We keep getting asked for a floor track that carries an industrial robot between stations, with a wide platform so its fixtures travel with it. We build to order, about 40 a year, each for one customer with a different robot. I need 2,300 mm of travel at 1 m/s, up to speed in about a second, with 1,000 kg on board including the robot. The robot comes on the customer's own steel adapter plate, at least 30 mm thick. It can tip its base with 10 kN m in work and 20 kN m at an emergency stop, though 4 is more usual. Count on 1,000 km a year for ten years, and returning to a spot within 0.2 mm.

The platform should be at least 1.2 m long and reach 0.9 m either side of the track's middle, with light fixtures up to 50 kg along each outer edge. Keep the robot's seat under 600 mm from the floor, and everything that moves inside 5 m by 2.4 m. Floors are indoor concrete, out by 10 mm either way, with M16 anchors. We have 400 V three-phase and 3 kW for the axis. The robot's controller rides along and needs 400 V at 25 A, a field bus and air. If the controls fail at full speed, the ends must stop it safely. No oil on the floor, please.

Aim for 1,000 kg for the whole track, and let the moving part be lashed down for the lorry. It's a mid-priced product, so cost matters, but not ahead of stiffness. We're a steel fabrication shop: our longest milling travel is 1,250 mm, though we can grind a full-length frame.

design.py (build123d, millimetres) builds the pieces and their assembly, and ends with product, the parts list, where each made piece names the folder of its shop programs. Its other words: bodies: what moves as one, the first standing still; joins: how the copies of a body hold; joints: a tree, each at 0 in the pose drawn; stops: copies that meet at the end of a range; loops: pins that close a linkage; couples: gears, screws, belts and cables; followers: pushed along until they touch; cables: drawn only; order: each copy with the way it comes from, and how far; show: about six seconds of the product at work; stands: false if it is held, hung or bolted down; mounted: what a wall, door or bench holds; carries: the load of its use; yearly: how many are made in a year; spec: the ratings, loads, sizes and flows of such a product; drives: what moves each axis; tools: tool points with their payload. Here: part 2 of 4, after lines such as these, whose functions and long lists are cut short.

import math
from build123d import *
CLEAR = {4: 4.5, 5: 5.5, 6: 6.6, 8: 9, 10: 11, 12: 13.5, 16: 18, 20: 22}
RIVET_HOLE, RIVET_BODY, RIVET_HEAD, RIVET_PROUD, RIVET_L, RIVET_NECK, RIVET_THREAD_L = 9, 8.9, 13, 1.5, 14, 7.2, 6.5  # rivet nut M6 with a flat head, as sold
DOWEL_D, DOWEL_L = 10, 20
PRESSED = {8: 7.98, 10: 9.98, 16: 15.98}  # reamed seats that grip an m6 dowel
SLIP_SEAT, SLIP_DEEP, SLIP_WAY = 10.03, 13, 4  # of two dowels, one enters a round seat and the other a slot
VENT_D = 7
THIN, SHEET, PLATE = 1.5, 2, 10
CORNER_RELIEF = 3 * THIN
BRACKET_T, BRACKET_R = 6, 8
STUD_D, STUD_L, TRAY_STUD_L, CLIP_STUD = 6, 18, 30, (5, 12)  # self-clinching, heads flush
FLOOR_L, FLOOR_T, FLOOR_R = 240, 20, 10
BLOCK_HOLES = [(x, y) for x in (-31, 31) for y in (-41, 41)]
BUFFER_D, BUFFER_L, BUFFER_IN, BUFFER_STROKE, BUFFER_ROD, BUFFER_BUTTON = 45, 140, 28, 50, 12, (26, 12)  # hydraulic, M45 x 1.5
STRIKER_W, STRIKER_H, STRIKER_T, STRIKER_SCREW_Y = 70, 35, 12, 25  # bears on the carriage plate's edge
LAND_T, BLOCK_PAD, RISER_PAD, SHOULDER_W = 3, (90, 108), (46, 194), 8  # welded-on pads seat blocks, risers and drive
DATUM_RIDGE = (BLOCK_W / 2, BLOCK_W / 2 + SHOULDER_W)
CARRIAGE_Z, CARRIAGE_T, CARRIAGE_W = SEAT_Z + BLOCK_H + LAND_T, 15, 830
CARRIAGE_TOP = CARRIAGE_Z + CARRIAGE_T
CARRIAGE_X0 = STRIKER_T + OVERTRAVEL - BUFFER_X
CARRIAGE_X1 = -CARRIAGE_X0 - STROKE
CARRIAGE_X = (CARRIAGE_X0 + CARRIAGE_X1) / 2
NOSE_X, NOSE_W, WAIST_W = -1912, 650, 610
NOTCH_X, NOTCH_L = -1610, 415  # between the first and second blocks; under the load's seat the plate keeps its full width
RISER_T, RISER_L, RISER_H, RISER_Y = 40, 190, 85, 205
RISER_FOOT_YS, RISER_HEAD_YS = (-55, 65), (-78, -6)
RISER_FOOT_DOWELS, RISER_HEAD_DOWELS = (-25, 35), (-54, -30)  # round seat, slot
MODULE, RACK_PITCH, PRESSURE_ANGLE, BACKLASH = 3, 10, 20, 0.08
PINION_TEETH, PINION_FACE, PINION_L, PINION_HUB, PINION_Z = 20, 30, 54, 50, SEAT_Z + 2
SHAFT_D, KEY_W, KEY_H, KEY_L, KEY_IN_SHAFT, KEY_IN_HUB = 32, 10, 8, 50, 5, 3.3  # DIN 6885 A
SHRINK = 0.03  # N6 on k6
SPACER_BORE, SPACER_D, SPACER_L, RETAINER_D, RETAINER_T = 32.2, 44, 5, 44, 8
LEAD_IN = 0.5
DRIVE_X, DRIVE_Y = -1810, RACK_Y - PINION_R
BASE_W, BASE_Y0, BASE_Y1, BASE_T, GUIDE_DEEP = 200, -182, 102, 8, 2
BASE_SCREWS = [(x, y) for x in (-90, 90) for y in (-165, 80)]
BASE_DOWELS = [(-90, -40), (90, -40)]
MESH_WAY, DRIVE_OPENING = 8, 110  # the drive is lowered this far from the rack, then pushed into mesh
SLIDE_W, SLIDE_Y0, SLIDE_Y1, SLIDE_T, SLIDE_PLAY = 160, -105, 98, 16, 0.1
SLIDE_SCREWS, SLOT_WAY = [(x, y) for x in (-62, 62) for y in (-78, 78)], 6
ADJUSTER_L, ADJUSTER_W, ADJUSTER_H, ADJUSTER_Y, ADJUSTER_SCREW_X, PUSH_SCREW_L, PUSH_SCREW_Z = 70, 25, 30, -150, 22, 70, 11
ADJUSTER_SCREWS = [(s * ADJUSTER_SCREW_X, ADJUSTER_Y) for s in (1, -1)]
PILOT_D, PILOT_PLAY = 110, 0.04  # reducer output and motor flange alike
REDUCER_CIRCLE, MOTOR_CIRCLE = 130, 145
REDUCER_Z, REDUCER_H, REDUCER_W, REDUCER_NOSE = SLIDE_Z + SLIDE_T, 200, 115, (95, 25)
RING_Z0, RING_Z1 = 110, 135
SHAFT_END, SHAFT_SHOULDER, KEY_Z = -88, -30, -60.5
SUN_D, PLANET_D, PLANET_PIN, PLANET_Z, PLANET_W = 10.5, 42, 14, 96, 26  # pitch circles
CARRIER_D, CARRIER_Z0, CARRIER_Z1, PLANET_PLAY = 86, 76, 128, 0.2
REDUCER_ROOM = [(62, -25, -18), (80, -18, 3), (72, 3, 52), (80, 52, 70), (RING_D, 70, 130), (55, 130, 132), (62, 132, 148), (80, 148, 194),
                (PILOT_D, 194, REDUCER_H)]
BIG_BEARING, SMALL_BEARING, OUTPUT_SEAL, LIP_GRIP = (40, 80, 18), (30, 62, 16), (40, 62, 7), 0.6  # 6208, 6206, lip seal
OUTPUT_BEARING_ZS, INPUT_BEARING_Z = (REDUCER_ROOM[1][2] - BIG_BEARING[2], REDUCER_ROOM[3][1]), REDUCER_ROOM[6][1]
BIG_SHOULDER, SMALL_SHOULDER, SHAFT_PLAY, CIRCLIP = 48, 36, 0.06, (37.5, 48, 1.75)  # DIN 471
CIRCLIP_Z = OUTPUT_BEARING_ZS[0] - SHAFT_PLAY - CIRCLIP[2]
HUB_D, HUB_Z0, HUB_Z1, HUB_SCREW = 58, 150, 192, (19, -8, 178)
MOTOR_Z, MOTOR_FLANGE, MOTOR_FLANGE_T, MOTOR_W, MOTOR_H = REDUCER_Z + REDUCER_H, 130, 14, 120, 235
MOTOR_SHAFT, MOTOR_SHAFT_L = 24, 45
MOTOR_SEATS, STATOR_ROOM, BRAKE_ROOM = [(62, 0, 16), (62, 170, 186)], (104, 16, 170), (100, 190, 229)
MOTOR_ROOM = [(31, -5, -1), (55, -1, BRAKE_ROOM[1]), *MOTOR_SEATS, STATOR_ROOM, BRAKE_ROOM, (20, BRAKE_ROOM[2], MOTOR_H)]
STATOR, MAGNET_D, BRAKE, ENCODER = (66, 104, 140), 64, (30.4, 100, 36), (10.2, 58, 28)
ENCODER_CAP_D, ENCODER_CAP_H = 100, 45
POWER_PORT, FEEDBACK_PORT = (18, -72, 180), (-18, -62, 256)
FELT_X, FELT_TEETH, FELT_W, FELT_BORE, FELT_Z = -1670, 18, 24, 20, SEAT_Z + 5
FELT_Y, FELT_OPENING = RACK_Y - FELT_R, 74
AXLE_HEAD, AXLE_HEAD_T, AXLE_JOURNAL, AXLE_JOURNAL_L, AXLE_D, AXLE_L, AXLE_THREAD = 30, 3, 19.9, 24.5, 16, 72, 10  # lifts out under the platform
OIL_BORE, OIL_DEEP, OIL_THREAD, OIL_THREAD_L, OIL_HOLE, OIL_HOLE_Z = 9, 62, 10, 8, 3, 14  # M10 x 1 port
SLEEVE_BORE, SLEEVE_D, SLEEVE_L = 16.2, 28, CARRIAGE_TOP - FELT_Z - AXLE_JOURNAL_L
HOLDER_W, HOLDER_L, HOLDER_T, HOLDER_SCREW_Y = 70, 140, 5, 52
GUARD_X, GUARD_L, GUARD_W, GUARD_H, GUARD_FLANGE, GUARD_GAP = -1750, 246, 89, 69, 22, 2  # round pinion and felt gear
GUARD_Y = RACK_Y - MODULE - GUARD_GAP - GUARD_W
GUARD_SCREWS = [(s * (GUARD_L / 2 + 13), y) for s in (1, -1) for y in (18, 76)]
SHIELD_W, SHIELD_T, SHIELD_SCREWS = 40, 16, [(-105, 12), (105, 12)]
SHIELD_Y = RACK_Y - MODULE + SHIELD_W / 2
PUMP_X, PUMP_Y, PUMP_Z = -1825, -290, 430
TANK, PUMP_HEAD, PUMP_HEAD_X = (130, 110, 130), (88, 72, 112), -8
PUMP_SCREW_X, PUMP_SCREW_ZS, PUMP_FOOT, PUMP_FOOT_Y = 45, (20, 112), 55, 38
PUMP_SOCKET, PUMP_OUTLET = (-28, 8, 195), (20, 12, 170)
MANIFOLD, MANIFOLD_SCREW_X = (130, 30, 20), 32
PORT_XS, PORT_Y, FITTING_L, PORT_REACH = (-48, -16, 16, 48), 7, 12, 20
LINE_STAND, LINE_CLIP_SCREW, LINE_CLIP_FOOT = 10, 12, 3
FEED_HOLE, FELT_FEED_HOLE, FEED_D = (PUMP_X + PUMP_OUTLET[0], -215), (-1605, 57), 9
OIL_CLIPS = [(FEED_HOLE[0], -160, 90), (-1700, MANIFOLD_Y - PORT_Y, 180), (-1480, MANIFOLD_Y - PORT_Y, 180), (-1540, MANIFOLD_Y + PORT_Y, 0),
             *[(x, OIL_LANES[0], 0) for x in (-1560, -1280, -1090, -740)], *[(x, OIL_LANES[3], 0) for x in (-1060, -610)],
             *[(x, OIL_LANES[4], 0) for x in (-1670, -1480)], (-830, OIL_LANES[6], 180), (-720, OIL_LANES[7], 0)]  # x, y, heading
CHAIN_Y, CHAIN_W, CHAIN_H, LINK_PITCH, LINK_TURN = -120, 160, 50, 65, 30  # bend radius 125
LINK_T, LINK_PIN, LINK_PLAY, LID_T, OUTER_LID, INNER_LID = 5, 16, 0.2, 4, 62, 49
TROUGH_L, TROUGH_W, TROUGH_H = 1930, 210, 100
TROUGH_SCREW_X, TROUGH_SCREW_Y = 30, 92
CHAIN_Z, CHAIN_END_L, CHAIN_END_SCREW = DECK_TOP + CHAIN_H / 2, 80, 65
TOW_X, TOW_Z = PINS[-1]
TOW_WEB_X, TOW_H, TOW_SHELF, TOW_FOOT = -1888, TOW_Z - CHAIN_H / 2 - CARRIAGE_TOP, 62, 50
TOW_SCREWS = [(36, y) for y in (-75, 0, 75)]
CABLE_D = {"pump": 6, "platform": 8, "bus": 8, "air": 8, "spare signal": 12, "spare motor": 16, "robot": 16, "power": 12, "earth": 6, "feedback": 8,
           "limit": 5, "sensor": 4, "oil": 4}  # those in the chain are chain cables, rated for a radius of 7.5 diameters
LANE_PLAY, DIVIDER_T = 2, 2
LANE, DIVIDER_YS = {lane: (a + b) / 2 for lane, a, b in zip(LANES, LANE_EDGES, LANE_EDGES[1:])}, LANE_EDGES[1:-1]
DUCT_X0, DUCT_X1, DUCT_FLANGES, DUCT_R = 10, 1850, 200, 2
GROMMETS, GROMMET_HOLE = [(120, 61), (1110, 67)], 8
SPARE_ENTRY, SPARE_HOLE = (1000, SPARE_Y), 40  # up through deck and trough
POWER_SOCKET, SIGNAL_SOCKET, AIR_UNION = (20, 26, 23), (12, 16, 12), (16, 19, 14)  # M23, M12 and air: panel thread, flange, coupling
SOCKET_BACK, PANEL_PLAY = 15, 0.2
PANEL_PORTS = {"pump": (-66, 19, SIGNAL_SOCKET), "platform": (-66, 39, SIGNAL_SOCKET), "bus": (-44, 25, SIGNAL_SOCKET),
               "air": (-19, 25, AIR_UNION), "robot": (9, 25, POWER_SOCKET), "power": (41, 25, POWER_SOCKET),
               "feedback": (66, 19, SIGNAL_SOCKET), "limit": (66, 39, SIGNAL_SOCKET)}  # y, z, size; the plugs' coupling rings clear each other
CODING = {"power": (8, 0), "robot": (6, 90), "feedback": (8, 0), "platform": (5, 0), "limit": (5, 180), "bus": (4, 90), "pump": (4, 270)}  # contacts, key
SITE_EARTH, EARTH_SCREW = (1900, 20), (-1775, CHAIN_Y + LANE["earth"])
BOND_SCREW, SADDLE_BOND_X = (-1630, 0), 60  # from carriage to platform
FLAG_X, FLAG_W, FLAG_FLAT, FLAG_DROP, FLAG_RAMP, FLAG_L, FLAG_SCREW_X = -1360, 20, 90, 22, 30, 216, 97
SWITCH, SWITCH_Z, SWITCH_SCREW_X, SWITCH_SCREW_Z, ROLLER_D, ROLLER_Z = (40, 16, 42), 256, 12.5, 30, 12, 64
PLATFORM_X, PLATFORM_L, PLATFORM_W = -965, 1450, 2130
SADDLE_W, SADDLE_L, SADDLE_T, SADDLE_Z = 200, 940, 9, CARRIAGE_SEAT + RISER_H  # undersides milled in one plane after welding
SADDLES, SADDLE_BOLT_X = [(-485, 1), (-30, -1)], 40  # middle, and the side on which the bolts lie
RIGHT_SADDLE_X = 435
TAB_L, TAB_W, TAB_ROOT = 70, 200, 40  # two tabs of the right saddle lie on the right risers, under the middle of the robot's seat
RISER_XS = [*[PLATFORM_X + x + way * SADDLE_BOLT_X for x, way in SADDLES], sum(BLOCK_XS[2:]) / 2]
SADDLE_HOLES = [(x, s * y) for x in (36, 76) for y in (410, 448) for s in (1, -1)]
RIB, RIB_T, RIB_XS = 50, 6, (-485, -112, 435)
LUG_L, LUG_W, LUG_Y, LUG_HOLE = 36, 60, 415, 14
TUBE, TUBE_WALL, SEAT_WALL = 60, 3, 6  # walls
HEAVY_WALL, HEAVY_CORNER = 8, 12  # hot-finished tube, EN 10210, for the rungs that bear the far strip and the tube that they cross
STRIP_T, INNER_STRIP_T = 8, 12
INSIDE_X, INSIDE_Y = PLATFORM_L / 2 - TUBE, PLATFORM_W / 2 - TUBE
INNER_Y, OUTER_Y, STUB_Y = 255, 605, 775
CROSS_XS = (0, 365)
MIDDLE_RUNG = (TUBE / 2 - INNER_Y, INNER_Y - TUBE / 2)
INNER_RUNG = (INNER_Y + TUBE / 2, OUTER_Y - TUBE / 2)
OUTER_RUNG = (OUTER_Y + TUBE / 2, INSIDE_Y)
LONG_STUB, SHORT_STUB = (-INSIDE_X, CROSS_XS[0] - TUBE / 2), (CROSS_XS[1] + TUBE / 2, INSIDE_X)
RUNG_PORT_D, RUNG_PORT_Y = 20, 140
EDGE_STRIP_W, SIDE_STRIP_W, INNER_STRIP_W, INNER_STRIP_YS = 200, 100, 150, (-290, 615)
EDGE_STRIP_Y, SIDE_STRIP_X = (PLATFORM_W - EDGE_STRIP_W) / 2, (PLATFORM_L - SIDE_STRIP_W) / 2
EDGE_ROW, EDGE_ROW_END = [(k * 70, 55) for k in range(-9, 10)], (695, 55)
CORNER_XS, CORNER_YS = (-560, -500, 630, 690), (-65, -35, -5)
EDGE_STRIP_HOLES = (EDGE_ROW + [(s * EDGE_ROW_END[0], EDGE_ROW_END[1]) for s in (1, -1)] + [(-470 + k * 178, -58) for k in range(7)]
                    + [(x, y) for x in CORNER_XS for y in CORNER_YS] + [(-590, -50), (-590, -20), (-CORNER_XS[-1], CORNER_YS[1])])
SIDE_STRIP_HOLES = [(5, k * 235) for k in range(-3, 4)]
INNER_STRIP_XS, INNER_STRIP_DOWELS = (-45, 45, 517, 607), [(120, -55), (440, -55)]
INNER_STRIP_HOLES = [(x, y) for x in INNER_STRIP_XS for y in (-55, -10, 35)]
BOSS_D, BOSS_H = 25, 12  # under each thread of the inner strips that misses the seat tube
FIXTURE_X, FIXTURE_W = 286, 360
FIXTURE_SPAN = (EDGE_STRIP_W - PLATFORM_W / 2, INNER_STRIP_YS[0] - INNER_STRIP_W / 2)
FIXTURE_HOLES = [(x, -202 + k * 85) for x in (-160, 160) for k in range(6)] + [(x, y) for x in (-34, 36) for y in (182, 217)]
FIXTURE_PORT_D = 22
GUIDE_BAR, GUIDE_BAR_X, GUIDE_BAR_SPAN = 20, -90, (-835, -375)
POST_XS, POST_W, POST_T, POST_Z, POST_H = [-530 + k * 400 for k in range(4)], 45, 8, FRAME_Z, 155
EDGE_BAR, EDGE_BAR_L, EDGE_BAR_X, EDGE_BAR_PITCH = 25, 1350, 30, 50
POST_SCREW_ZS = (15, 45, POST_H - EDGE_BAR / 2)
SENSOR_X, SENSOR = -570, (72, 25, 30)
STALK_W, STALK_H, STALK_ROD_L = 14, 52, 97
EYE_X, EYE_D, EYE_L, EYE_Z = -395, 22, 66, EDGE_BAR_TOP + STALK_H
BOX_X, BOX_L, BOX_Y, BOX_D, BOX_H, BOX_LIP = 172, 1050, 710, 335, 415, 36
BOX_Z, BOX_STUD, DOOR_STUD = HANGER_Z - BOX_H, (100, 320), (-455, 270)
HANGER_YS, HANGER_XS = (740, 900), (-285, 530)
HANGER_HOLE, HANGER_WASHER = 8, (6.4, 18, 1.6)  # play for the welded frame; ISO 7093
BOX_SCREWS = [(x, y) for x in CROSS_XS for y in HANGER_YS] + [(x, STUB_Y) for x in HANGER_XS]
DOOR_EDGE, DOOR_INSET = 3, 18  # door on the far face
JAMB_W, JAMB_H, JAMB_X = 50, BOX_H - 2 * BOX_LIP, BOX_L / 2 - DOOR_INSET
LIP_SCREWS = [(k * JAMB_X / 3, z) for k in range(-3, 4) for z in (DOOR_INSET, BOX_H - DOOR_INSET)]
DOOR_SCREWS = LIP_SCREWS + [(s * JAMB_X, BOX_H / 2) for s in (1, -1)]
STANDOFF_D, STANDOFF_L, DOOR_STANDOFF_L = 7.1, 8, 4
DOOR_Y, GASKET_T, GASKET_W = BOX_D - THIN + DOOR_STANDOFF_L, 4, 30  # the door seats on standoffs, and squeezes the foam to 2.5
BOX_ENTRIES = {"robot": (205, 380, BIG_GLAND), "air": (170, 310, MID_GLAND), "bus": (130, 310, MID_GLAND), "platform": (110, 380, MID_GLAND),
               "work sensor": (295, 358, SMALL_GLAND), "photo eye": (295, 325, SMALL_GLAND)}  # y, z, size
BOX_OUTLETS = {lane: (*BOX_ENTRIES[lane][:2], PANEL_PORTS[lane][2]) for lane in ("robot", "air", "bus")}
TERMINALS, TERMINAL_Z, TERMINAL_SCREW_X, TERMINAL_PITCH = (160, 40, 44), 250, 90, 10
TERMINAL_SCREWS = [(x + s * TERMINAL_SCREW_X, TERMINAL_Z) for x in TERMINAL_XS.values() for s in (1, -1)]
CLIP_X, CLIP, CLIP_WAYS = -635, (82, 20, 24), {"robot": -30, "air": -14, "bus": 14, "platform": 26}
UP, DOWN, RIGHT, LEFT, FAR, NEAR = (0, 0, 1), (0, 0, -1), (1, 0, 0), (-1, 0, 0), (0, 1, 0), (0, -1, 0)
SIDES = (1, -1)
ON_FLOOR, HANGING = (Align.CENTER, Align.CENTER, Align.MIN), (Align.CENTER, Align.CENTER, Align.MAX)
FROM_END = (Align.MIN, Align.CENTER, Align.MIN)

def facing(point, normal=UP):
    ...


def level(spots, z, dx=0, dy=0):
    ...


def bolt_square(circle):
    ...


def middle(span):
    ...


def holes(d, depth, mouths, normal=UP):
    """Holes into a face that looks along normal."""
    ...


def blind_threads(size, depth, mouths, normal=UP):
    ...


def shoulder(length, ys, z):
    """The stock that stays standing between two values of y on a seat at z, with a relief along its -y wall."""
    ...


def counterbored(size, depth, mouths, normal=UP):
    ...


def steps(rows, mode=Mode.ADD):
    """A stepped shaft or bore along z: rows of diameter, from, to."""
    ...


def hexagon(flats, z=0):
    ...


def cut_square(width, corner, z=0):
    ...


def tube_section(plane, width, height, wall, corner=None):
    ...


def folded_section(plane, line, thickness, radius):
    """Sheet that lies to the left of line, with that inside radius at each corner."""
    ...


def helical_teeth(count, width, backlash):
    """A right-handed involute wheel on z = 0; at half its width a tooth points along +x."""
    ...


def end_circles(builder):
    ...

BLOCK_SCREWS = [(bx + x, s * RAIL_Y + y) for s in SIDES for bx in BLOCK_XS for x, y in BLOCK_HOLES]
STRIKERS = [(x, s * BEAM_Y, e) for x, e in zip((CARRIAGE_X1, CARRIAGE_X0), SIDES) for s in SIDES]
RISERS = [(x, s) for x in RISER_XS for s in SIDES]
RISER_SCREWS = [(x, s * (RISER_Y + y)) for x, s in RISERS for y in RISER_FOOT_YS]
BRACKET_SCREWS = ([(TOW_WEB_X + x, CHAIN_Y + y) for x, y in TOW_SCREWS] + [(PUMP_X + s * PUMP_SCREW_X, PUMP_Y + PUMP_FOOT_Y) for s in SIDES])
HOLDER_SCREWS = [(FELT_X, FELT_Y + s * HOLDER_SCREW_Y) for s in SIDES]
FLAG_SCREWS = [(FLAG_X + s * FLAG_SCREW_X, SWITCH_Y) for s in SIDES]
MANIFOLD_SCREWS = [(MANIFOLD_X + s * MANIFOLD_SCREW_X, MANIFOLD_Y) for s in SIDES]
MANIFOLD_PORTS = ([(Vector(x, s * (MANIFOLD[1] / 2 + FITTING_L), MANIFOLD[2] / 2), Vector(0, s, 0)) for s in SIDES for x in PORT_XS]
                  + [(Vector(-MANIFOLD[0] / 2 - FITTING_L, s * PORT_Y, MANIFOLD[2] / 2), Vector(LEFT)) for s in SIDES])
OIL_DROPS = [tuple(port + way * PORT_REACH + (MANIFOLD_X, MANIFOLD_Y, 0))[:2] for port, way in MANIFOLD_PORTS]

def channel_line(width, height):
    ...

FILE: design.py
def make_buffer():
    """Threaded body; the button sinks into its nose, which is the dead stop. Origin: its back."""
    with BuildPart() as buffer:
        Cylinder(BUFFER_D / 2, BUFFER_L, align=ON_FLOOR)
        chamfer(end_circles(buffer), 1)
        with Locations((0, 0, BUFFER_L - 2 * BUFFER_BUTTON[1])), GridLocations(BUFFER_D, 1, 2, 1):  # spanner flats
            Box(4, BUFFER_D, BUFFER_BUTTON[1], mode=Mode.SUBTRACT)
        holes(BUFFER_BUTTON[0] + 1, BUFFER_BUTTON[1] + 2, [(0, 0, BUFFER_L)])
        holes(BUFFER_ROD + 0.1, 2 * BUFFER_STROKE + 2, [(0, 0, BUFFER_L)])
    return buffer.part


def make_buffer_plunger():
    tip = BUFFER_L + BUFFER_STROKE
    with BuildPart() as plunger:
        steps([(BUFFER_ROD, tip - 2 * BUFFER_STROKE, tip), (BUFFER_BUTTON[0], tip - BUFFER_BUTTON[1], tip)])
        chamfer(plunger.edges().sort_by(Axis.Z)[-1], 1)
    return plunger.part


def make_striker():
    """Lies between buffer and carriage plate, on the plate's middle plane, so that its screws carry none of the blow."""
    with BuildPart() as striker:
        Box(STRIKER_W, STRIKER_H, STRIKER_T, align=ON_FLOOR)
        counterbored(6, STRIKER_T, [(s * STRIKER_SCREW_Y, 0, STRIKER_T) for s in SIDES])
    return striker.part


# ---- Carriage
CARRIAGE_DOWELS = [(x, s * (RISER_Y + y)) for x, s in RISERS for y in RISER_FOOT_DOWELS] + [(DRIVE_X + x, DRIVE_Y + y) for x, y in BASE_DOWELS]
UNDER_CLIPS = [Pos(x, y, CARRIAGE_Z) * Rot(0, 0, heading) * Rot(180, 0, 0) for x, y, heading in OIL_CLIPS]
CLIP_SEAT = Pos(0, -LINE_CLIP_SCREW, LINE_CLIP_FOOT)


def make_carriage_plate():
    def through(d, spots, dx=0, dy=0):
        holes(d, CARRIAGE_T, level(spots, CARRIAGE_T, dx - CARRIAGE_X, dy))

    with BuildPart() as plate:
        with BuildSketch() as outline:
            Rectangle(CARRIAGE_X1 - CARRIAGE_X0, CARRIAGE_W)
            Rectangle(CARRIAGE_X - NOSE_X, NOSE_W, align=(Align.MAX, Align.CENTER))
            with Locations(*[(NOTCH_X - CARRIAGE_X, s * CARRIAGE_W / 2) for s in SIDES]):
                Rectangle(NOTCH_L, CARRIAGE_W - WAIST_W, align=(Align.MIN, Align.CENTER), mode=Mode.SUBTRACT)
            fillet(outline.vertices(), FLOOR_R)
            for x, y, d in ((DRIVE_X, DRIVE_Y, DRIVE_OPENING), (FELT_X, FELT_Y, FELT_OPENING)):
                with Locations((x - CARRIAGE_X, y - MESH_WAY / 2)):
                    Circle(d / 2, mode=Mode.SUBTRACT)
        extrude(amount=CARRIAGE_T)
        for x, y, end in STRIKERS:
            blind_threads(6, 13, [(x - CARRIAGE_X, y + s * STRIKER_SCREW_Y, CARRIAGE_T / 2) for s in SIDES], (end, 0, 0))
        through(FEED_D, [FEED_HOLE, FELT_FEED_HOLE, *OIL_DROPS])
        through(CLEAR[10], BLOCK_SCREWS + RISER_SCREWS)
        through(PRESSED[DOWEL_D], CARRIAGE_DOWELS)
        through(10, SLIDE_SCREWS, DRIVE_X, DRIVE_Y)
        through(8, BASE_SCREWS + ADJUSTER_SCREWS, DRIVE_X, DRIVE_Y)
        through(8, BRACKET_SCREWS + HOLDER_SCREWS)
        through(6, [EARTH_SCREW, BOND_SCREW])
        through(5, [tuple((clip * CLIP_SEAT).position)[:2] for clip in UNDER_CLIPS])
        through(5, FLAG_SCREWS + MANIFOLD_SCREWS)
        through(5, GUARD_SCREWS, GUARD_X, GUARD_Y)
        through(5, SHIELD_SCREWS, GUARD_X, SHIELD_Y)
    return plate.part


def make_block_pad():
    """Seats a block of the near rail, which follows its rail. Origin: over the block's middle, on the welded face."""
    with BuildPart() as pad:
        with Locations((0, SHOULDER_W / 2, 0)):
            Box(*BLOCK_PAD, LAND_T, align=ON_FLOOR)
        holes(CLEAR[10], LAND_T, level(BLOCK_HOLES, LAND_T))
    return pad.part


def make_datum_pad():
    """The blocks of the reference rail lie against its shoulder."""
    with BuildPart() as pad:
        add(make_block_pad())
        shoulder(BLOCK_PAD[0], DATUM_RIDGE, LAND_T)
    return pad.part


def make_riser_pad():
    with BuildPart() as pad:
        Box(*RISER_PAD, LAND_T, align=ON_FLOOR)
        holes(CLEAR[10], LAND_T, [(0, y, LAND_T) for y in RISER_FOOT_YS])
        holes(PRESSED[DOWEL_D], LAND_T, [(0, y, LAND_T) for y in RISER_FOOT_DOWELS])
    return pad.part


def make_riser():
    """Two dowels place and clock its foot. The platform's two dowels enter one riser's round seat and another's slot."""
    with BuildPart() as riser:
        Box(RISER_T, RISER_L, RISER_H, align=ON_FLOOR)
        blind_threads(10, 22, [(0, y, 0) for y in RISER_FOOT_YS], DOWN)
        blind_threads(12, 24, [(0, y, RISER_H) for y in RISER_HEAD_YS])
        for z, (round_y, slot_y), heading in ((0, RISER_FOOT_DOWELS, 90), (RISER_H - SLIP_DEEP, RISER_HEAD_DOWELS, 0)):
            with BuildSketch(Plane.XY.offset(z)):
                with Locations((0, round_y)):
                    Circle(SLIP_SEAT / 2)
                with Locations((0, slot_y)):
                    SlotCenterToCenter(SLIP_WAY, SLIP_SEAT, rotation=heading)
            extrude(amount=SLIP_DEEP, mode=Mode.SUBTRACT)
    return riser.part


def make_switch_flag():
    """A cam strip with a ramp at each end. Origin: on the carriage's underside."""
    low, knee = SHEET - FLAG_DROP, FLAG_FLAT / 2
    root = knee - low / math.tan(math.radians(FLAG_RAMP))
    line = [(FLAG_L / 2, 0), (root, 0), (knee, low), (-knee, low), (-root, 0), (-FLAG_L / 2, 0)]
    with BuildPart() as flag:
        extrude(folded_section(Plane.XZ, line, SHEET, SHEET), FLAG_W / 2, both=True)
        holes(CLEAR[5], SHEET, [(s * FLAG_SCREW_X, 0, 0) for s in SIDES])
    return flag.part


def make_chain_bracket():
    line = [(-TOW_SHELF, TOW_H - BRACKET_T), (0, TOW_H - BRACKET_T), (0, 0), (TOW_FOOT, 0)]
    with BuildPart() as bracket:
        extrude(folded_section(Plane.XZ, line, BRACKET_T, BRACKET_R), TROUGH_W / 2, both=True)
        holes(CLEAR[8], BRACKET_T, level(TOW_SCREWS, BRACKET_T))
        holes(5, BRACKET_T, [(TOW_X + CHAIN_END_SCREW - TOW_WEB_X, s * TROUGH_SCREW_Y, TOW_H) for s in SIDES])
    return bracket.part


def make_pump_bracket():
    rise = PUMP_Z - CARRIAGE_TOP
    with BuildPart() as bracket:
        extrude(folded_section(Plane.YZ, [(0, rise + TANK[2]), (0, 0), (PUMP_FOOT, 0)], BRACKET_T, BRACKET_R), TANK[0] / 2, both=True)
        holes(CLEAR[8], BRACKET_T, [(s * PUMP_SCREW_X, PUMP_FOOT_Y, BRACKET_T) for s in SIDES])
        holes(CLEAR[6], BRACKET_T, [(s * PUMP_SCREW_X, BRACKET_T, rise + z) for s in SIDES for z in PUMP_SCREW_ZS], FAR)
    return bracket.part


# ---- Drive
def base_blank(thickness, dowel_hole):
    """Outline and holes that the drive base shares with its pad. Origin: on the drive's axis."""
    with BuildSketch() as outline:
        with Locations((0, (BASE_Y0 + BASE_Y1) / 2)):
            RectangleRounded(BASE_W, BASE_Y1 - BASE_Y0, FLOOR_R / 2)
    extrude(outline.sketch, thickness)
    holes(DRIVE_OPENING, thickness, [(0, -MESH_WAY / 2, thickness)])
    holes(CLEAR[8], thickness, level(BASE_SCREWS + ADJUSTER_SCREWS, thickness))
    holes(dowel_hole, thickness, level(BASE_DOWELS, thickness))
    holes(CLEAR[10], thickness, level(SLIDE_SCREWS, thickness))


def make_drive_pad():
    with BuildPart() as pad:
        base_blank(LAND_T, PRESSED[DOWEL_D])
    return pad.part


def make_drive_base():
    """Its shallow guide takes the pinion's thrust from the slide plate."""
    with BuildPart() as base:
        base_blank(BASE_T, DOWEL_D)
        with Locations((0, (BASE_Y0 + BASE_Y1) / 2, BASE_T)):
            Box(SLIDE_W, BASE_Y1 - BASE_Y0, GUIDE_DEEP, align=HANGING, mode=Mode.SUBTRACT)
    return base.part


def make_slide_plate():
    """Seats the reducer: pilot 110 H7, four M8 on a circle of 130."""
    with BuildPart() as plate:
        with BuildSketch():
            with Locations((0, (SLIDE_Y0 + SLIDE_Y1) / 2)):
                RectangleRounded(SLIDE_W - SLIDE_PLAY, SLIDE_Y1 - SLIDE_Y0, FLOOR_R / 2)
            Circle(PILOT_D / 2, mode=Mode.SUBTRACT)
            with Locations(*SLIDE_SCREWS):
                SlotCenterToCenter(SLOT_WAY, CLEAR[10], rotation=90, mode=Mode.SUBTRACT)
        extrude(amount=SLIDE_T)
        chamfer(plate.edges().filter_by(GeomType.CIRCLE).group_by(SortBy.RADIUS)[-1].sort_by(Axis.Z)[-1], LEAD_IN)
        counterbored(8, SLIDE_T, level(bolt_square(REDUCER_CIRCLE), 0), DOWN)
    return plate.part


def make_adjuster_block():
    with BuildPart() as block:
        Box(ADJUSTER_L, ADJUSTER_W, ADJUSTER_H, align=ON_FLOOR)
        counterbored(8, ADJUSTER_H, [(s * ADJUSTER_SCREW_X, 0, ADJUSTER_H) for s in SIDES])
        holes(8, ADJUSTER_W, [(0, -ADJUSTER_W / 2, PUSH_SCREW_Z)], NEAR)
    return block.part


def make_pinion():
    """Bought with the rack, ground on flanks and bore; it is warmed to 180 C and shrunk on over its key."""
    with BuildPart() as pinion:
        Cylinder(PINION_HUB / 2, PINION_L, align=ON_FLOOR)
        chamfer(pinion.edges().sort_by(Axis.Z)[-1], LEAD_IN)
        add(helical_teeth(PINION_TEETH, PINION_FACE, BACKLASH))
        fillet(pinion.edges().filter_by(GeomType.CIRCLE).sort_by_distance((0, 0, PINION_FACE))[0], LEAD_IN)
        with Locations(facing((0, 0, PINION_L)), facing((0, 0, 0), DOWN)):
            CounterSinkHole((SHAFT_D - SHRINK) / 2, SHAFT_D / 2 + LEAD_IN, counter_sink_angle=90)
        Box(SHAFT_D / 2 + KEY_IN_HUB, KEY_W, PINION_L, align=FROM_END, mode=Mode.SUBTRACT)
    return pinion.part


def make_ring(bore, outside, length, edge=0):
    with BuildPart() as ring:
        Cylinder(outside / 2, length, align=ON_FLOOR)
        Hole(bore / 2)
        if edge:
            chamfer(end_circles(ring), edge)
    return ring.part


def make_pinion_spacer():
    return make_ring(SPACER_BORE, SPACER_D, SPACER_L, LEAD_IN)


def make_pinion_retainer():
    return make_ring(CLEAR[12], RETAINER_D, RETAINER_T, LEAD_IN)


def make_key():
    with BuildPart() as key:
        with BuildSketch():
            SlotOverall(KEY_L, KEY_W)
        extrude(amount=KEY_H)
    return key.part


def make_reducer_housing():
    with BuildPart() as housing:
        extrude(cut_square(REDUCER_W, 8), 24)
        extrude(cut_square(REDUCER_W, 18), RING_Z0)
        steps([(REDUCER_NOSE[0], -REDUCER_NOSE[1], 0), (PILOT_D - PILOT_PLAY, -7, 0), (REDUCER_W - 3, RING_Z0, RING_Z1)])
        extrude(cut_square(MOTOR_FLANGE, 10, RING_Z1), REDUCER_H - RING_Z1)
        steps(REDUCER_ROOM, Mode.SUBTRACT)
        holes(8, 20, level(bolt_square(REDUCER_CIRCLE), 0), DOWN)
        holes(8, 20, level(bolt_square(MOTOR_CIRCLE), REDUCER_H))
        holes(14, MOTOR_FLANGE / 2, [(HUB_SCREW[0], -MOTOR_FLANGE / 2, HUB_SCREW[2])], NEAR)  # for the clamp screw's key
    return housing.part


def make_reducer_output():
    """Output shaft and planet carrier in one."""
    with BuildPart() as shaft:
        steps([(SHAFT_D, SHAFT_END, SHAFT_SHOULDER), (BIG_BEARING[0] - SHAFT_PLAY, SHAFT_SHOULDER, CIRCLIP_Z),
               (CIRCLIP[0], CIRCLIP_Z, CARRIER_Z0), (BIG_BEARING[0] - SHAFT_PLAY, CIRCLIP_Z + CIRCLIP[2], CARRIER_Z0),
               (BIG_SHOULDER, OUTPUT_BEARING_ZS[1] + BIG_BEARING[2] + SHAFT_PLAY, CARRIER_Z0),
               (CARRIER_D, CARRIER_Z0, PLANET_Z - PLANET_PLAY), (CARRIER_D, PLANET_Z + PLANET_W + PLANET_PLAY, CARRIER_Z1)])
        with Locations((0, 0, CARRIER_Z0)), PolarLocations((SUN_D + PLANET_D) / 2, 3):
            Cylinder(PLANET_PIN / 2, CARRIER_Z1 - CARRIER_Z0, align=ON_FLOOR)
        steps([(SMALL_BEARING[0] + 2, PLANET_Z, CARRIER_Z1)], Mode.SUBTRACT)
        chamfer(shaft.edges().sort_by(Axis.Z)[0], 1)
        with BuildSketch(Plane.YZ.offset(SHAFT_D / 2 - KEY_IN_SHAFT)):
            with Locations((0, KEY_Z)):
                SlotOverall(KEY_L, KEY_W, rotation=90)
        extrude(amount=KEY_H, mode=Mode.SUBTRACT)
        holes(12, 28, [(0, 0, SHAFT_END)], DOWN)
    return shaft.part


def make_shaft_seal(shaft, outside, width):
    """DIN 3760 A; its open side faces the oil, and its lip is drawn free."""
    lip, rim = shaft / 2 - LIP_GRIP, outside / 2
    with BuildPart() as seal:
        with BuildSketch(Plane.XZ):
            Polygon((lip + 2, 0), (rim, 0), (rim, width), (rim - 3, width), (rim - 3, 2), (lip + 3, 2), (lip + 3, width - 0.5), (lip + 1.5, width - 0.5),
                    (lip, width - 2), (lip + 1.5, 2), align=None)
        revolve(axis=Axis.Z)
    return seal.part


def make_reducer_input():
    """Sun and slit clamping hub in one."""
    with BuildPart() as hub:
        steps([(SUN_D, PLANET_Z, 126), (SMALL_BEARING[0] - SHAFT_PLAY, 126, HUB_Z0),
               (SMALL_SHOULDER, INPUT_BEARING_Z + SMALL_BEARING[2] + SHAFT_PLAY, HUB_Z0), (HUB_D, HUB_Z0, HUB_Z1)])
        holes(MOTOR_SHAFT, MOTOR_SHAFT_L + 1, [(0, 0, REDUCER_H)])
        with Locations((0, 0, HUB_SCREW[2] - 14)):
            Box(HUB_D, 2, 28, align=FROM_END, mode=Mode.SUBTRACT)
        holes(6, HUB_D, [HUB_SCREW], NEAR)
        holes(CLEAR[6], -HUB_SCREW[1], [HUB_SCREW], NEAR)
        holes(11, HUB_D, [HUB_SCREW], FAR)
    return hub.part

def make_motor_housing():
    with BuildPart() as housing:
        extrude(cut_square(MOTOR_W, 30), MOTOR_H)
        with BuildSketch(Plane.XY.offset(26)):  # cooling flutes
            with PolarLocations(MOTOR_W / 2, 4), GridLocations(1, 13, 1, 4):
                Rectangle(6, 6)
        extrude(amount=128, mode=Mode.SUBTRACT)
        extrude(cut_square(MOTOR_FLANGE, 10), MOTOR_FLANGE_T)
        steps([(PILOT_D - PILOT_PLAY, -5, 0)])
        with Locations(facing(POWER_PORT, NEAR)):
            Box(30, 30, 22, align=HANGING)
            Cylinder(POWER_SOCKET[2] / 2, 10, align=ON_FLOOR)
        steps(MOTOR_ROOM, Mode.SUBTRACT)
        holes(CLEAR[8], MOTOR_FLANGE_T, level(bolt_square(MOTOR_CIRCLE), MOTOR_FLANGE_T))
    return housing.part


def make_motor_rotor():
    with BuildPart() as rotor:
        steps([(MOTOR_SHAFT, -MOTOR_SHAFT_L, -6), (SMALL_BEARING[0] - SHAFT_PLAY, -6, 226), (10, 226, MOTOR_H + 22),
               (SMALL_SHOULDER, STATOR_ROOM[1] + SHAFT_PLAY, STATOR_ROOM[2] - SHAFT_PLAY), (MAGNET_D, 35, 150)])
        chamfer(rotor.edges().sort_by(Axis.Z)[0], 1)
    return rotor.part


def make_encoder_cap():
    with BuildPart() as cap:
        Cylinder(ENCODER_CAP_D / 2, ENCODER_CAP_H, align=ON_FLOOR)
        fillet(cap.edges().sort_by(Axis.Z)[-1], 6)
        with BuildSketch(Plane.XY.offset(ENCODER_CAP_H)):
            RectangleRounded(44, 70, 10)
        extrude(amount=8)
        with Locations(facing((*FEEDBACK_PORT[:2], FEEDBACK_PORT[2] - MOTOR_H), NEAR)):
            Box(22, 22, 24, align=HANGING)
            Cylinder(SIGNAL_SOCKET[2] / 2, 10, align=ON_FLOOR)
        holes(ENCODER_CAP_D - 8, ENCODER_CAP_H - 5, [(0, 0, 0)], DOWN)
    return cap.part


def make_plug(coupling, cable):
    """A keyed angled plug: it mates along -z, and its cable leaves along +x."""
    shell = coupling + 6
    with BuildPart() as plug:
        steps([(shell + 2, 0, 12), (shell, 12, 14 + shell)])
        fillet(plug.edges().sort_by(Axis.Z)[-1], 2)
        with Locations(facing((0, 0, 13 + shell / 2), RIGHT)):
            Cylinder(shell / 2 - 2, 2 * shell, align=ON_FLOOR)
        holes(coupling, 10.5, [(0, 0, 0)], DOWN)
        holes(cable + 0.2, 10, [plug_outlet(coupling)], RIGHT)
    return plug.part


def plug_outlet(coupling):
    return 2 * (coupling + 6), 0, 13 + (coupling + 6) / 2


# ---- Lubrication
def make_felt_gear():
    with BuildPart() as gear:
        add(helical_teeth(FELT_TEETH, FELT_W, 2 * BACKLASH))
        Hole(FELT_BORE / 2)
    return gear.part


def make_felt_axle():
    """Oil runs down its bore and out into the felt. Origin: on the head's shoulder."""
    with BuildPart() as axle:
        steps([(AXLE_HEAD, -AXLE_HEAD_T, 0), (AXLE_JOURNAL, 0, AXLE_JOURNAL_L), (AXLE_D, AXLE_JOURNAL_L, AXLE_L)])
        rims = axle.edges().filter_by(GeomType.CIRCLE).group_by(Axis.Z)
        chamfer([rims[0][0], rims[2].sort_by(SortBy.RADIUS)[-1]], LEAD_IN)
        chamfer(axle.edges().sort_by(Axis.Z)[-1], 3 * LEAD_IN)
        holes(OIL_BORE, OIL_DEEP, [(0, 0, AXLE_L)])
        holes(OIL_THREAD, OIL_THREAD_L, [(0, 0, AXLE_L)])
        holes(OIL_HOLE, FELT_BORE / 2, [(0, FELT_BORE / 2, OIL_HOLE_Z)], FAR)
    return axle.part


def make_axle_sleeve():
    return make_ring(SLEEVE_BORE, SLEEVE_D, SLEEVE_L, LEAD_IN)


def make_axle_holder():
    with BuildPart() as holder:
        with BuildSketch():
            RectangleRounded(HOLDER_W, HOLDER_L, FLOOR_R)
            Circle(AXLE_D / 2 + 0.25, mode=Mode.SUBTRACT)
            with GridLocations(1, 2 * HOLDER_SCREW_Y, 1, 2):
                SlotCenterToCenter(SLOT_WAY, CLEAR[8], rotation=90, mode=Mode.SUBTRACT)
        extrude(amount=HOLDER_T)
    return holder.part


def make_gear_guard():
    """Open toward the rack. Origin: the middle of its lower near edge."""
    half, top = GUARD_L / 2, GUARD_H - THIN
    hat = [(-half - GUARD_FLANGE, top), *channel_line(GUARD_L, top), (half + GUARD_FLANGE, top)]
    with BuildPart() as guard:
        extrude(folded_section(Plane.XZ.offset(-GUARD_W), hat, THIN, THIN), GUARD_W - CORNER_RELIEF, dir=NEAR)
        extrude(folded_section(Plane.YZ, [(0, top), (0, 0), (GUARD_W, 0)], THIN, THIN), half - CORNER_RELIEF, both=True)
        holes(CLEAR[5], THIN, level(GUARD_SCREWS, GUARD_H))
    return guard.part


def make_mesh_shield():
    """Narrows the gap over the rack to less than a finger, along the guard."""
    with BuildPart() as shield:
        Box(GUARD_L, SHIELD_W, SHIELD_T, align=ON_FLOOR)
        holes(CLEAR[5], SHIELD_T, level(SHIELD_SCREWS, SHIELD_T))
    return shield.part


def make_pump():
    """Origin: the lower edge of its mounting face."""
    with BuildPart() as pump:
        with BuildSketch():
            with Locations((0, -TANK[1] / 2)):
                RectangleRounded(*TANK[:2], 8)
        extrude(amount=TANK[2])
        with BuildSketch(Plane.XY.offset(TANK[2])):  # lid
            with Locations((0, -TANK[1] / 2 - 1.5)):
                RectangleRounded(TANK[0] + 6, TANK[1] + 3, 8)
        extrude(amount=-8)
        with BuildSketch(Plane.XY.offset(TANK[2])):  # motor and timer
            with Locations((PUMP_HEAD_X, -PUMP_HEAD[1] / 2)):
                RectangleRounded(*PUMP_HEAD[:2], 6)
        extrude(amount=PUMP_HEAD[2])
        fillet(pump.edges().group_by(Axis.Z)[-1], 4)
        with Locations((40, 19 - TANK[1], TANK[2])):  # filler cap
            Cylinder(16, 14, align=ON_FLOOR)
        with Locations(facing((PUMP_HEAD_X - PUMP_HEAD[0] / 2, -24, TANK[2] + 32), LEFT)):  # pressure gauge
            Cylinder(21, 24, align=ON_FLOOR)
        with Locations(facing(PUMP_SOCKET, FAR)):
            Cylinder(10, PUMP_SOCKET[1], align=HANGING)
            Cylinder(SIGNAL_SOCKET[2] / 2, 10, align=ON_FLOOR)
        with Locations(facing(PUMP_OUTLET, FAR)):
            Cylinder(6, PUMP_OUTLET[1], align=HANGING)
        with Locations((0, -TANK[1] / 2 - 6, 4)):  # oil room
            Box(TANK[0] - 12, TANK[1] - 22, TANK[2] - 14, align=ON_FLOOR, mode=Mode.SUBTRACT)
        holes(3, 30, [(40, 19 - TANK[1], TANK[2] + 14)])  # breather
        holes(CABLE_D["oil"] + 0.1, 10, [PUMP_OUTLET], FAR)
        holes(6, 12, [(s * PUMP_SCREW_X, 0, z) for s in SIDES for z in PUMP_SCREW_ZS], FAR)
    return pump.part


def make_manifold():
    """Four outlets a side; the felt gear's outlet and the inlet at the left end."""
    with BuildPart() as manifold:
        Box(*MANIFOLD, align=ON_FLOOR)
        with Locations(*[facing(*port) for port in MANIFOLD_PORTS]):
            Cylinder(5, FITTING_L, align=HANGING)
            Cylinder(CABLE_D["oil"] / 2 + 0.05, FITTING_L, align=HANGING, mode=Mode.SUBTRACT)
        holes(CLEAR[5], MANIFOLD[2], [(s * MANIFOLD_SCREW_X, 0, MANIFOLD[2]) for s in SIDES])
    return manifold.part


def make_oil_fitting():
    with BuildPart() as fitting:
        steps([(6, -5, 0), (10, 0, FITTING_L)])
        steps([(2.5, -5, 2), (CABLE_D["oil"] + 0.1, 2, FITTING_L)], Mode.SUBTRACT)
    return fitting.part


def make_oil_elbow():
    with BuildPart() as elbow:
        extrude(hexagon(12), 5)
        steps([(OIL_THREAD, -6, 0), (11, 5, FITTING_L + 6)])
        with Locations(facing((0, 0, FITTING_L), RIGHT)):
            Cylinder(4.5, 20, align=ON_FLOOR)
            Cylinder(CABLE_D["oil"] / 2 + 0.05, 20, align=ON_FLOOR, mode=Mode.SUBTRACT)
        steps([(5, -6, FITTING_L + 3)], Mode.SUBTRACT)
    return elbow.part


# ---- Drag chain: inner and outer links take turns
def cheek_planes(inner):
    offset = CHAIN_W / 2 - LINK_T / 2 - inner * (LINK_T + LINK_PLAY)
    return [Plane.XZ.offset(s * offset) for s in SIDES]


def link_pivots(inner, xs):
    """Pins on an inner link, eyes in an outer one."""
    with Locations(*[facing((x, s * CHAIN_W / 2, 0), (0, s, 0)) for x in xs for s in SIDES]):
        Cylinder((LINK_PIN - inner * LINK_PLAY) / 2, LINK_T + 1, align=HANGING, mode=Mode.ADD if inner else Mode.SUBTRACT)


def make_chain_link(inner):
    """Origin: its first pivot; +z is the outside of the loop."""
    clear = CHAIN_W - 4 * (LINK_T + LINK_PLAY)
    with BuildPart() as link:
        with BuildSketch(*cheek_planes(inner)):
            with Locations((LINK_PITCH / 2, 0)):
                SlotCenterToCenter(LINK_PITCH, CHAIN_H)
        extrude(amount=LINK_T / 2, both=True)
        link_pivots(inner, (0, LINK_PITCH))
        for side, length in zip(SIDES, (OUTER_LID, INNER_LID)):
            with Locations((LINK_PITCH / 2, 0, side * (CHAIN_H - LID_T) / 2)):
                Box(length, clear, LID_T)
                Box(24, CHAIN_W - (3 if inner else 1) * LINK_T, LID_T)
        if inner:
            with Locations(*[(LINK_PITCH / 2, y, 0) for y in DIVIDER_YS]):
                Box(16, DIVIDER_T, CHAIN_H)
    return link.part


def make_chain_end(inner):
    """End bracket with a flange and a strain-relief bar."""
    heel = CHAIN_H / 2 + 5
    with BuildPart() as end:
        with BuildSketch(*cheek_planes(inner)):
            Circle(CHAIN_H / 2)
            Rectangle(CHAIN_END_L, CHAIN_H, align=(Align.MIN, Align.CENTER))
        extrude(amount=LINK_T / 2, both=True)
        link_pivots(inner, (0,))
        with Locations((heel, 0, -CHAIN_H / 2)):
            Box(CHAIN_END_L - heel, DUCT_FLANGES, LID_T, align=FROM_END)
        with Locations((CHAIN_END_L - 12, 0, -CHAIN_H / 2)):
            Box(12, CHAIN_W - 3 * LINK_T, CHAIN_H, align=FROM_END)
        for lane, y in LANE.items():
            holes(CABLE_D[lane] + 0.2, 12, [(CHAIN_END_L, y, 0)], RIGHT)
        holes(CLEAR[5], LID_T, [(CHAIN_END_SCREW, s * TROUGH_SCREW_Y, LID_T - CHAIN_H / 2) for s in SIDES])
    return end.part


# ---- Platform weldment
def frame_tube(length, top=(), bottom=()):
    """Square tube along x, with holes for rivet nuts in its top and bottom walls; one without any has a vent."""
    with BuildPart() as tube:
        extrude(tube_section(Plane.YZ, TUBE, TUBE, TUBE_WALL), length / 2, both=True)
        for x in top:
            holes(RIVET_HOLE, TUBE_WALL, [(x, 0, TUBE / 2)])
        for x in bottom:
            holes(RIVET_HOLE, TUBE_WALL, [(x, 0, -TUBE / 2)], DOWN)
        if not bottom:
            holes(VENT_D, TUBE_WALL, [(0, 0, -TUBE / 2)], DOWN)
    return tube.part


def mitre_ends(length):
    """The long face is +y."""
    for s in SIDES:
        split(bisect_by=Plane((s * length / 2, TUBE / 2, 0), z_dir=(-s, 1, 0)))


def make_edge_tube():
    with BuildPart() as tube:
        add(frame_tube(PLATFORM_L))
        mitre_ends(PLATFORM_L)
        holes(RIVET_HOLE, TUBE_WALL, [(x, TUBE / 2, z - TUBE / 2) for x in POST_XS for z in POST_SCREW_ZS[:2]], FAR)
        holes(CLEAR[8], TUBE_WALL, level(EDGE_ROW, TUBE / 2, dy=(TUBE - EDGE_STRIP_W) / 2))
    return tube.part


def make_side_tube():
    corner = [EDGE_ROW_END, *[(CORNER_XS[-1], y) for y in CORNER_YS]]
    threads = [(SIDE_STRIP_X + x, y) for x, y in SIDE_STRIP_HOLES] + [(x, s * (EDGE_STRIP_Y + y)) for x, y in corner for s in SIDES]
    with BuildPart() as tube:
        add(frame_tube(PLATFORM_W))
        mitre_ends(PLATFORM_W)
        holes(CLEAR[8], TUBE_WALL, [(y, x - (PLATFORM_L - TUBE) / 2, TUBE / 2) for x, y in threads])
    return tube.part


def make_long_tube():
    return frame_tube(2 * INSIDE_X, [GUIDE_BAR_X])


def heavy_tube(length):
    extrude(tube_section(Plane.YZ, TUBE, TUBE, HEAVY_WALL, HEAVY_CORNER), length / 2, both=True)


def make_saddle_tube():
    """Lies over the far risers; its walls lead the far rungs' moment on into the middle rungs. The cable clip's thread vents it."""
    with BuildPart() as tube:
        heavy_tube(2 * INSIDE_X)
        holes(6, HEAVY_WALL, [(CLIP_X, 0, -TUBE / 2)], DOWN)
    return tube.part


def make_seat_tube():
    """Lies under an inner strip, and is tapped in line with it. The cable clip's thread vents it."""
    with BuildPart() as tube:
        extrude(tube_section(Plane.YZ, TUBE, TUBE, SEAT_WALL), INSIDE_X, both=True)
        holes(6, SEAT_WALL, [(CLIP_X, 0, -TUBE / 2)], DOWN)
        holes(12, SEAT_WALL, [(x, 0, TUBE / 2) for x in INNER_STRIP_XS])
    return tube.part


def plain_rung(span):
    """Its vent is in the side, as the saddle covers the bottom."""
    with BuildPart() as rung:
        heavy_tube(span[1] - span[0])
        holes(VENT_D, HEAVY_WALL, [(0, TUBE / 2, 0)], FAR)
    return rung.part


def ported_rung(span, ports):
    """The rungs in the fixture plate's line vent through ports in the top."""
    with BuildPart() as rung:
        heavy_tube(span[1] - span[0])
        holes(RUNG_PORT_D, HEAVY_WALL, [(x, 0, TUBE / 2) for x in ports])
    return rung.part


def make_ported_middle_rung():
    return ported_rung(MIDDLE_RUNG, (-RUNG_PORT_Y, RUNG_PORT_Y))


def make_ported_inner_rung():
    return ported_rung(INNER_RUNG, (0,))


def make_middle_rung():
    return plain_rung(MIDDLE_RUNG)


def make_inner_rung():
    return plain_rung(INNER_RUNG)


def make_outer_rung():
    return frame_tube(OUTER_RUNG[1] - OUTER_RUNG[0], bottom=[y - middle(OUTER_RUNG) for y in HANGER_YS])


def make_long_stub():
    return frame_tube(LONG_STUB[1] - LONG_STUB[0], [GUIDE_BAR_X - middle(LONG_STUB)], [HANGER_XS[0] - middle(LONG_STUB)])


def make_short_stub():
    return frame_tube(SHORT_STUB[1] - SHORT_STUB[0], bottom=[HANGER_XS[1] - middle(SHORT_STUB)])


def tapped_plate(length, width, thickness, size, spots):
    with BuildPart() as plate:
        Box(length, width, thickness, align=ON_FLOOR)
        holes(size, thickness, level(spots, thickness))
    return plate.part


def make_edge_strip():
    return tapped_plate(PLATFORM_L, EDGE_STRIP_W, STRIP_T, 8, EDGE_STRIP_HOLES)


def make_side_strip():
    return tapped_plate(SIDE_STRIP_W, PLATFORM_W - 2 * EDGE_STRIP_W, STRIP_T, 8, SIDE_STRIP_HOLES)


def make_inner_strip():
    """The two are the load's seat: milled in one plane above the other plates, with M12 threads and 10 H7 dowel holes for the user's adapter plate."""
    with BuildPart() as strip:
        add(tapped_plate(PLATFORM_L - 2 * SIDE_STRIP_W, INNER_STRIP_W, INNER_STRIP_T, 12, INNER_STRIP_HOLES))
        holes(DOWEL_D, INNER_STRIP_T, level(INNER_STRIP_DOWELS, INNER_STRIP_T))
    return strip.part


def make_seat_boss():
    """Welded under an inner strip, and tapped in line with it."""
    return make_ring(12, BOSS_D, BOSS_H)


def make_fixture_plate():
    with BuildPart() as plate:
        add(tapped_plate(FIXTURE_W, FIXTURE_SPAN[1] - FIXTURE_SPAN[0], STRIP_T, 6, FIXTURE_HOLES))
        holes(FIXTURE_PORT_D, STRIP_T, [(CROSS_XS[1] - FIXTURE_X, -middle(INNER_RUNG) - middle(FIXTURE_SPAN), STRIP_T)])
    return plate.part


def make_saddle():
    with BuildPart() as saddle:
        add(tapped_plate(SADDLE_W, SADDLE_L, SADDLE_T, 12, SADDLE_HOLES))
        holes(CLEAR[12], SADDLE_T, [(SADDLE_BOLT_X, s * (RISER_Y + y), SADDLE_T) for s in SIDES for y in RISER_HEAD_YS])
        holes(PRESSED[DOWEL_D], SADDLE_T, [(SADDLE_BOLT_X, RISER_Y + y, SADDLE_T) for y in RISER_HEAD_DOWELS])
        holes(6, SADDLE_T, [(SADDLE_BOND_X, 0, SADDLE_T)])
    return saddle.part


def make_right_saddle():
    riser_x = RISER_XS[-1] - PLATFORM_X - RIGHT_SADDLE_X
    with BuildPart() as saddle:
        with BuildSketch() as outline:
            Rectangle(SADDLE_W, SADDLE_L)
            with Locations(*[(-SADDLE_W / 2, s * RISER_Y) for s in SIDES]):
                Rectangle(TAB_L, TAB_W, align=(Align.MAX, Align.CENTER))
            fillet(outline.vertices().group_by(Axis.X)[1].sort_by(Axis.Y)[1:-1], TAB_ROOT)
            fillet(outline.vertices().group_by(Axis.X)[0], FLOOR_R)
        extrude(amount=SADDLE_T)
        holes(12, SADDLE_T, level(SADDLE_HOLES, SADDLE_T))
        holes(CLEAR[12], SADDLE_T, [(riser_x, s * (RISER_Y + y), SADDLE_T) for s in SIDES for y in RISER_HEAD_YS])
        holes(PRESSED[DOWEL_D], SADDLE_T, [(riser_x, RISER_Y + RISER_HEAD_DOWELS[1], SADDLE_T)])
    return saddle.part


def make_saddle_rib():
    with BuildPart() as rib:
        with BuildSketch() as outline:
            Rectangle(RIB, RIB, align=Align.MIN)
            chamfer(outline.vertices().sort_by_distance((RIB, RIB))[0], RIB - PLATE)
        extrude(amount=RIB_T)
    return rib.part


def make_lashing_lug():
    with BuildPart() as lug:
        with BuildSketch() as outline:
            Rectangle(LUG_L, LUG_W, align=(Align.MAX, Align.CENTER))
            fillet(outline.vertices().group_by(Axis.X)[0], FLOOR_R)
        extrude(amount=PLATE)
        holes(LUG_HOLE, PLATE, [(-LUG_L / 2, 0, PLATE)])
    return lug.part


# ---- What the platform carries
def make_guide_bar():
    with BuildPart() as bar:
        Box(GUIDE_BAR, GUIDE_BAR_SPAN[1] - GUIDE_BAR_SPAN[0], GUIDE_BAR, align=ON_FLOOR)
        holes(CLEAR[6], GUIDE_BAR, [(0, -y - middle(GUIDE_BAR_SPAN), GUIDE_BAR) for y in (OUTER_Y, STUB_Y)])
    return bar.part


def make_post():
    with BuildPart() as post:
        Box(POST_W, POST_T, POST_H, align=(Align.CENTER, Align.MIN, Align.MIN))
        holes(CLEAR[6], POST_T, [(0, POST_T, z) for z in POST_SCREW_ZS], FAR)
    return post.part


def make_edge_bar():
    """Sensors go anywhere along its row of threads."""
    with BuildPart() as bar:
        Box(EDGE_BAR_L, EDGE_BAR, EDGE_BAR, align=HANGING)
        with GridLocations(EDGE_BAR_PITCH, 1, EDGE_BAR_L // EDGE_BAR_PITCH - 1, 1):
            Hole(3)
        holes(CLEAR[6], EDGE_BAR, [(EYE_X - EDGE_BAR_X, 0, 0)])
        holes(6, EDGE_BAR, [(x - EDGE_BAR_X, EDGE_BAR / 2, -EDGE_BAR / 2) for x in POST_XS], FAR)
    return bar.part


def make_work_sensor():
    with BuildPart() as sensor:
        Box(*SENSOR, align=ON_FLOOR)
        fillet(sensor.edges().filter_by(Axis.Z), 3)
        steps([(20, SENSOR[2], SENSOR[2] + 8)])
        holes(CLEAR[6], SENSOR[2], [(s * EDGE_BAR_PITCH / 2, 0, SENSOR[2]) for s in SIDES])
    return sensor.part


def make_sensor_stalk():
    """A tie rod through it clamps the eye where it is aimed."""
    with BuildPart() as stalk:
        Box(STALK_W, STALK_W, STALK_H, align=ON_FLOOR)
        Hole(CLEAR[6] / 2)
    return stalk.part


def make_photo_eye():
    with BuildPart() as eye:
        steps([(EYE_D + 6, 0, 20), (EYE_D - 6, 20, 36), (EYE_D, 36, EYE_L)])
        fillet(eye.edges().sort_by(Axis.Z)[-1], 4)
        holes(6, 14, [(0, 0, 0)], DOWN)
        holes(12, 3, [(0, -EYE_D / 2, EYE_L - 16)], NEAR)  # lens
    return eye.part


def make_box_shell():
    """Origin: the middle of its lower near edge."""
    line = [(BOX_D, BOX_H - BOX_LIP), (BOX_D, BOX_H), (0, BOX_H), (0, 0), (BOX_D, 0), (BOX_D, BOX_LIP)]
    with BuildPart() as shell:
        extrude(folded_section(Plane.YZ, line, THIN, THIN), BOX_L / 2, both=True)
        holes(HANGER_HOLE, THIN, level(BOX_SCREWS, BOX_H, -BOX_X, -BOX_Y))
        holes(STANDOFF_D, THIN, [(x, BOX_D, z) for x, z in LIP_SCREWS], FAR)
        holes(STANDOFF_D, THIN, [(x, 0, z) for x, z in TERMINAL_SCREWS], NEAR)
        holes(STUD_D, THIN, [(x, 0, z) for x, z in (BOX_STUD, DOOR_STUD)], NEAR)
    return shell.part


def box_wall(ports):
    with BuildPart() as wall:
        with BuildSketch():
            RectangleRounded(BOX_D, BOX_H, 2 * THIN, align=Align.MIN)
        extrude(amount=THIN)
        for y, z, size in ports.values():
            holes(size[0] + PANEL_PLAY, THIN, [(y, z, THIN)])
    return wall.part


def make_box_outlet_wall():
    return box_wall(BOX_OUTLETS)


def make_box_entry_wall():
    return box_wall(BOX_ENTRIES)


def make_box_jamb():
    """Welded flush between the shell's lips, so that the gasket has a face all round. Origin: at its standoff."""
    with BuildPart() as jamb:
        with Locations((DOOR_INSET - JAMB_W / 2, 0, 0)):
            Box(JAMB_W, JAMB_H, THIN, align=ON_FLOOR)
        Hole(STANDOFF_D / 2)
    return jamb.part


def door_outline(edge):
    with BuildSketch() as outline:
        with Locations((0, BOX_H / 2)):
            RectangleRounded(BOX_L - 2 * edge, BOX_H - 2 * edge, 2 * THIN)
    return outline.sketch


def make_box_door():
    with BuildPart() as door:
        extrude(door_outline(DOOR_EDGE), SHEET)
        holes(CLEAR[5], SHEET, level(DOOR_SCREWS, SHEET))
        holes(STUD_D, SHEET, level([DOOR_STUD], SHEET))
    return door.part


def make_door_gasket():
    """Closed-cell neoprene, drawn at its free thickness."""
    with BuildPart() as gasket:
        extrude(door_outline(DOOR_EDGE), GASKET_T)
        extrude(door_outline(DOOR_EDGE + GASKET_W), GASKET_T, mode=Mode.SUBTRACT)
        holes(STANDOFF_D, GASKET_T, level(DOOR_SCREWS, GASKET_T))
    return gasket.part


# ---- Electrical parts
def make_limit_switch():
    with BuildPart() as switch:
        Box(*SWITCH, align=ON_FLOOR)
        fillet(switch.edges().filter_by(Axis.Y), 3)
        steps([(14, SWITCH[2], SWITCH[2] + 8)])
        holes(8.1, 24, [(0, 0, SWITCH[2] + 8)])
        holes(4, 12, [(s * SWITCH_SCREW_X, SWITCH[1] / 2, SWITCH_SCREW_Z) for s in SIDES], FAR)
    return switch.part


def make_switch_plunger():
    with BuildPart() as plunger:
        steps([(8, SWITCH[2] - 10, ROLLER_Z)])
        with Locations(facing((0, 0, ROLLER_Z), FAR)):
            Cylinder(ROLLER_D / 2, 5)
    return plunger.part


def make_socket(lane, outlet=False):
    """Keyed panel socket; its flange lies on z = 0. An inlet has pins, an outlet sunk sleeves."""
    (thread, flange, coupling), (contacts, key) = PANEL_PORTS[lane][2], CODING[lane]
    with BuildPart() as socket:
        steps([(thread, -SOCKET_BACK, 0), (flange, 0, 4), (coupling, 4, 16)])
        holes(coupling - 3, 8, [(0, 0, 16)])
        with Locations((0, 0, 8)), PolarLocations(coupling / 2 - 1.5, 1, key):
            Box(2, 1.5, 7, align=ON_FLOOR)
        with Locations((0, 0, 8)), PolarLocations(coupling / 4 - 0.3, contacts, key + 180 / contacts):
            Cylinder(coupling / 26, 12, mode=Mode.SUBTRACT if outlet else Mode.ADD)
    return socket.part


def make_air_union():
    """Push-in bulkhead union; its hexagon lies on z = 0."""
    thread, flats, collet = AIR_UNION
    with BuildPart() as union:
        steps([(thread, -SOCKET_BACK, 0), (collet, 0, SOCKET_BACK)])
        extrude(hexagon(flats), 5)
        Hole(CABLE_D["air"] / 2 - 1)
        for s in SIDES:
            holes(CABLE_D["air"] + 0.1, FITTING_L, [(0, 0, s * SOCKET_BACK)], (0, 0, s))
    return union.part


def make_gland(size):
    thread, flats, height, bore = size
    with BuildPart() as gland:
        steps([(thread, -8, 0), (flats - 1, 0, height)])
        fillet(gland.edges().sort_by(Axis.Z)[-1], 3)
        extrude(hexagon(flats), 6)
        extrude(hexagon(flats, 9), height / 3)
        Hole(bore / 2)
    return gland.part


def make_grommet():
    with BuildPart() as grommet:
        steps([(GROMMET_HOLE + 4, -THIN - 2, -THIN), (GROMMET_HOLE, -THIN, 0), (GROMMET_HOLE + 4, 0, 2)])
        Hole(CABLE_D["limit"] / 2)
    return grommet.part


def make_blind_grommet():
    with BuildPart() as grommet:
        steps([(SPARE_HOLE + 3, -2 * SHEET - 2, -2 * SHEET), (SPARE_HOLE, -2 * SHEET, 0), (SPARE_HOLE + 6, 0, THIN)])
        holes(SPARE_HOLE - 2 * THIN, 2 * SHEET + 2, [(0, 0, 0)])
    return grommet.part


def make_terminal_rail():
    """Terminal blocks on a length of DIN rail, whose back lies on y = 0."""
    with BuildPart() as rail:
        Box(2 * TERMINAL_SCREW_X + 16, 3, 35, align=(Align.CENTER, Align.MIN, Align.CENTER))
        Box(*TERMINALS, align=(Align.CENTER, Align.MIN, Align.CENTER))
        xs = [(k + 0.5) * TERMINAL_PITCH - TERMINALS[0] / 2 for k in range(TERMINALS[0] // TERMINAL_PITCH)]
        for s in SIDES:
            holes(6, 10, [(x, TERMINALS[1] / 2, s * TERMINALS[2] / 2) for x in xs], (0, 0, s))
        holes(CLEAR[4], 3, [(s * TERMINAL_SCREW_X, 0, 0) for s in SIDES], NEAR)
    return rail.part
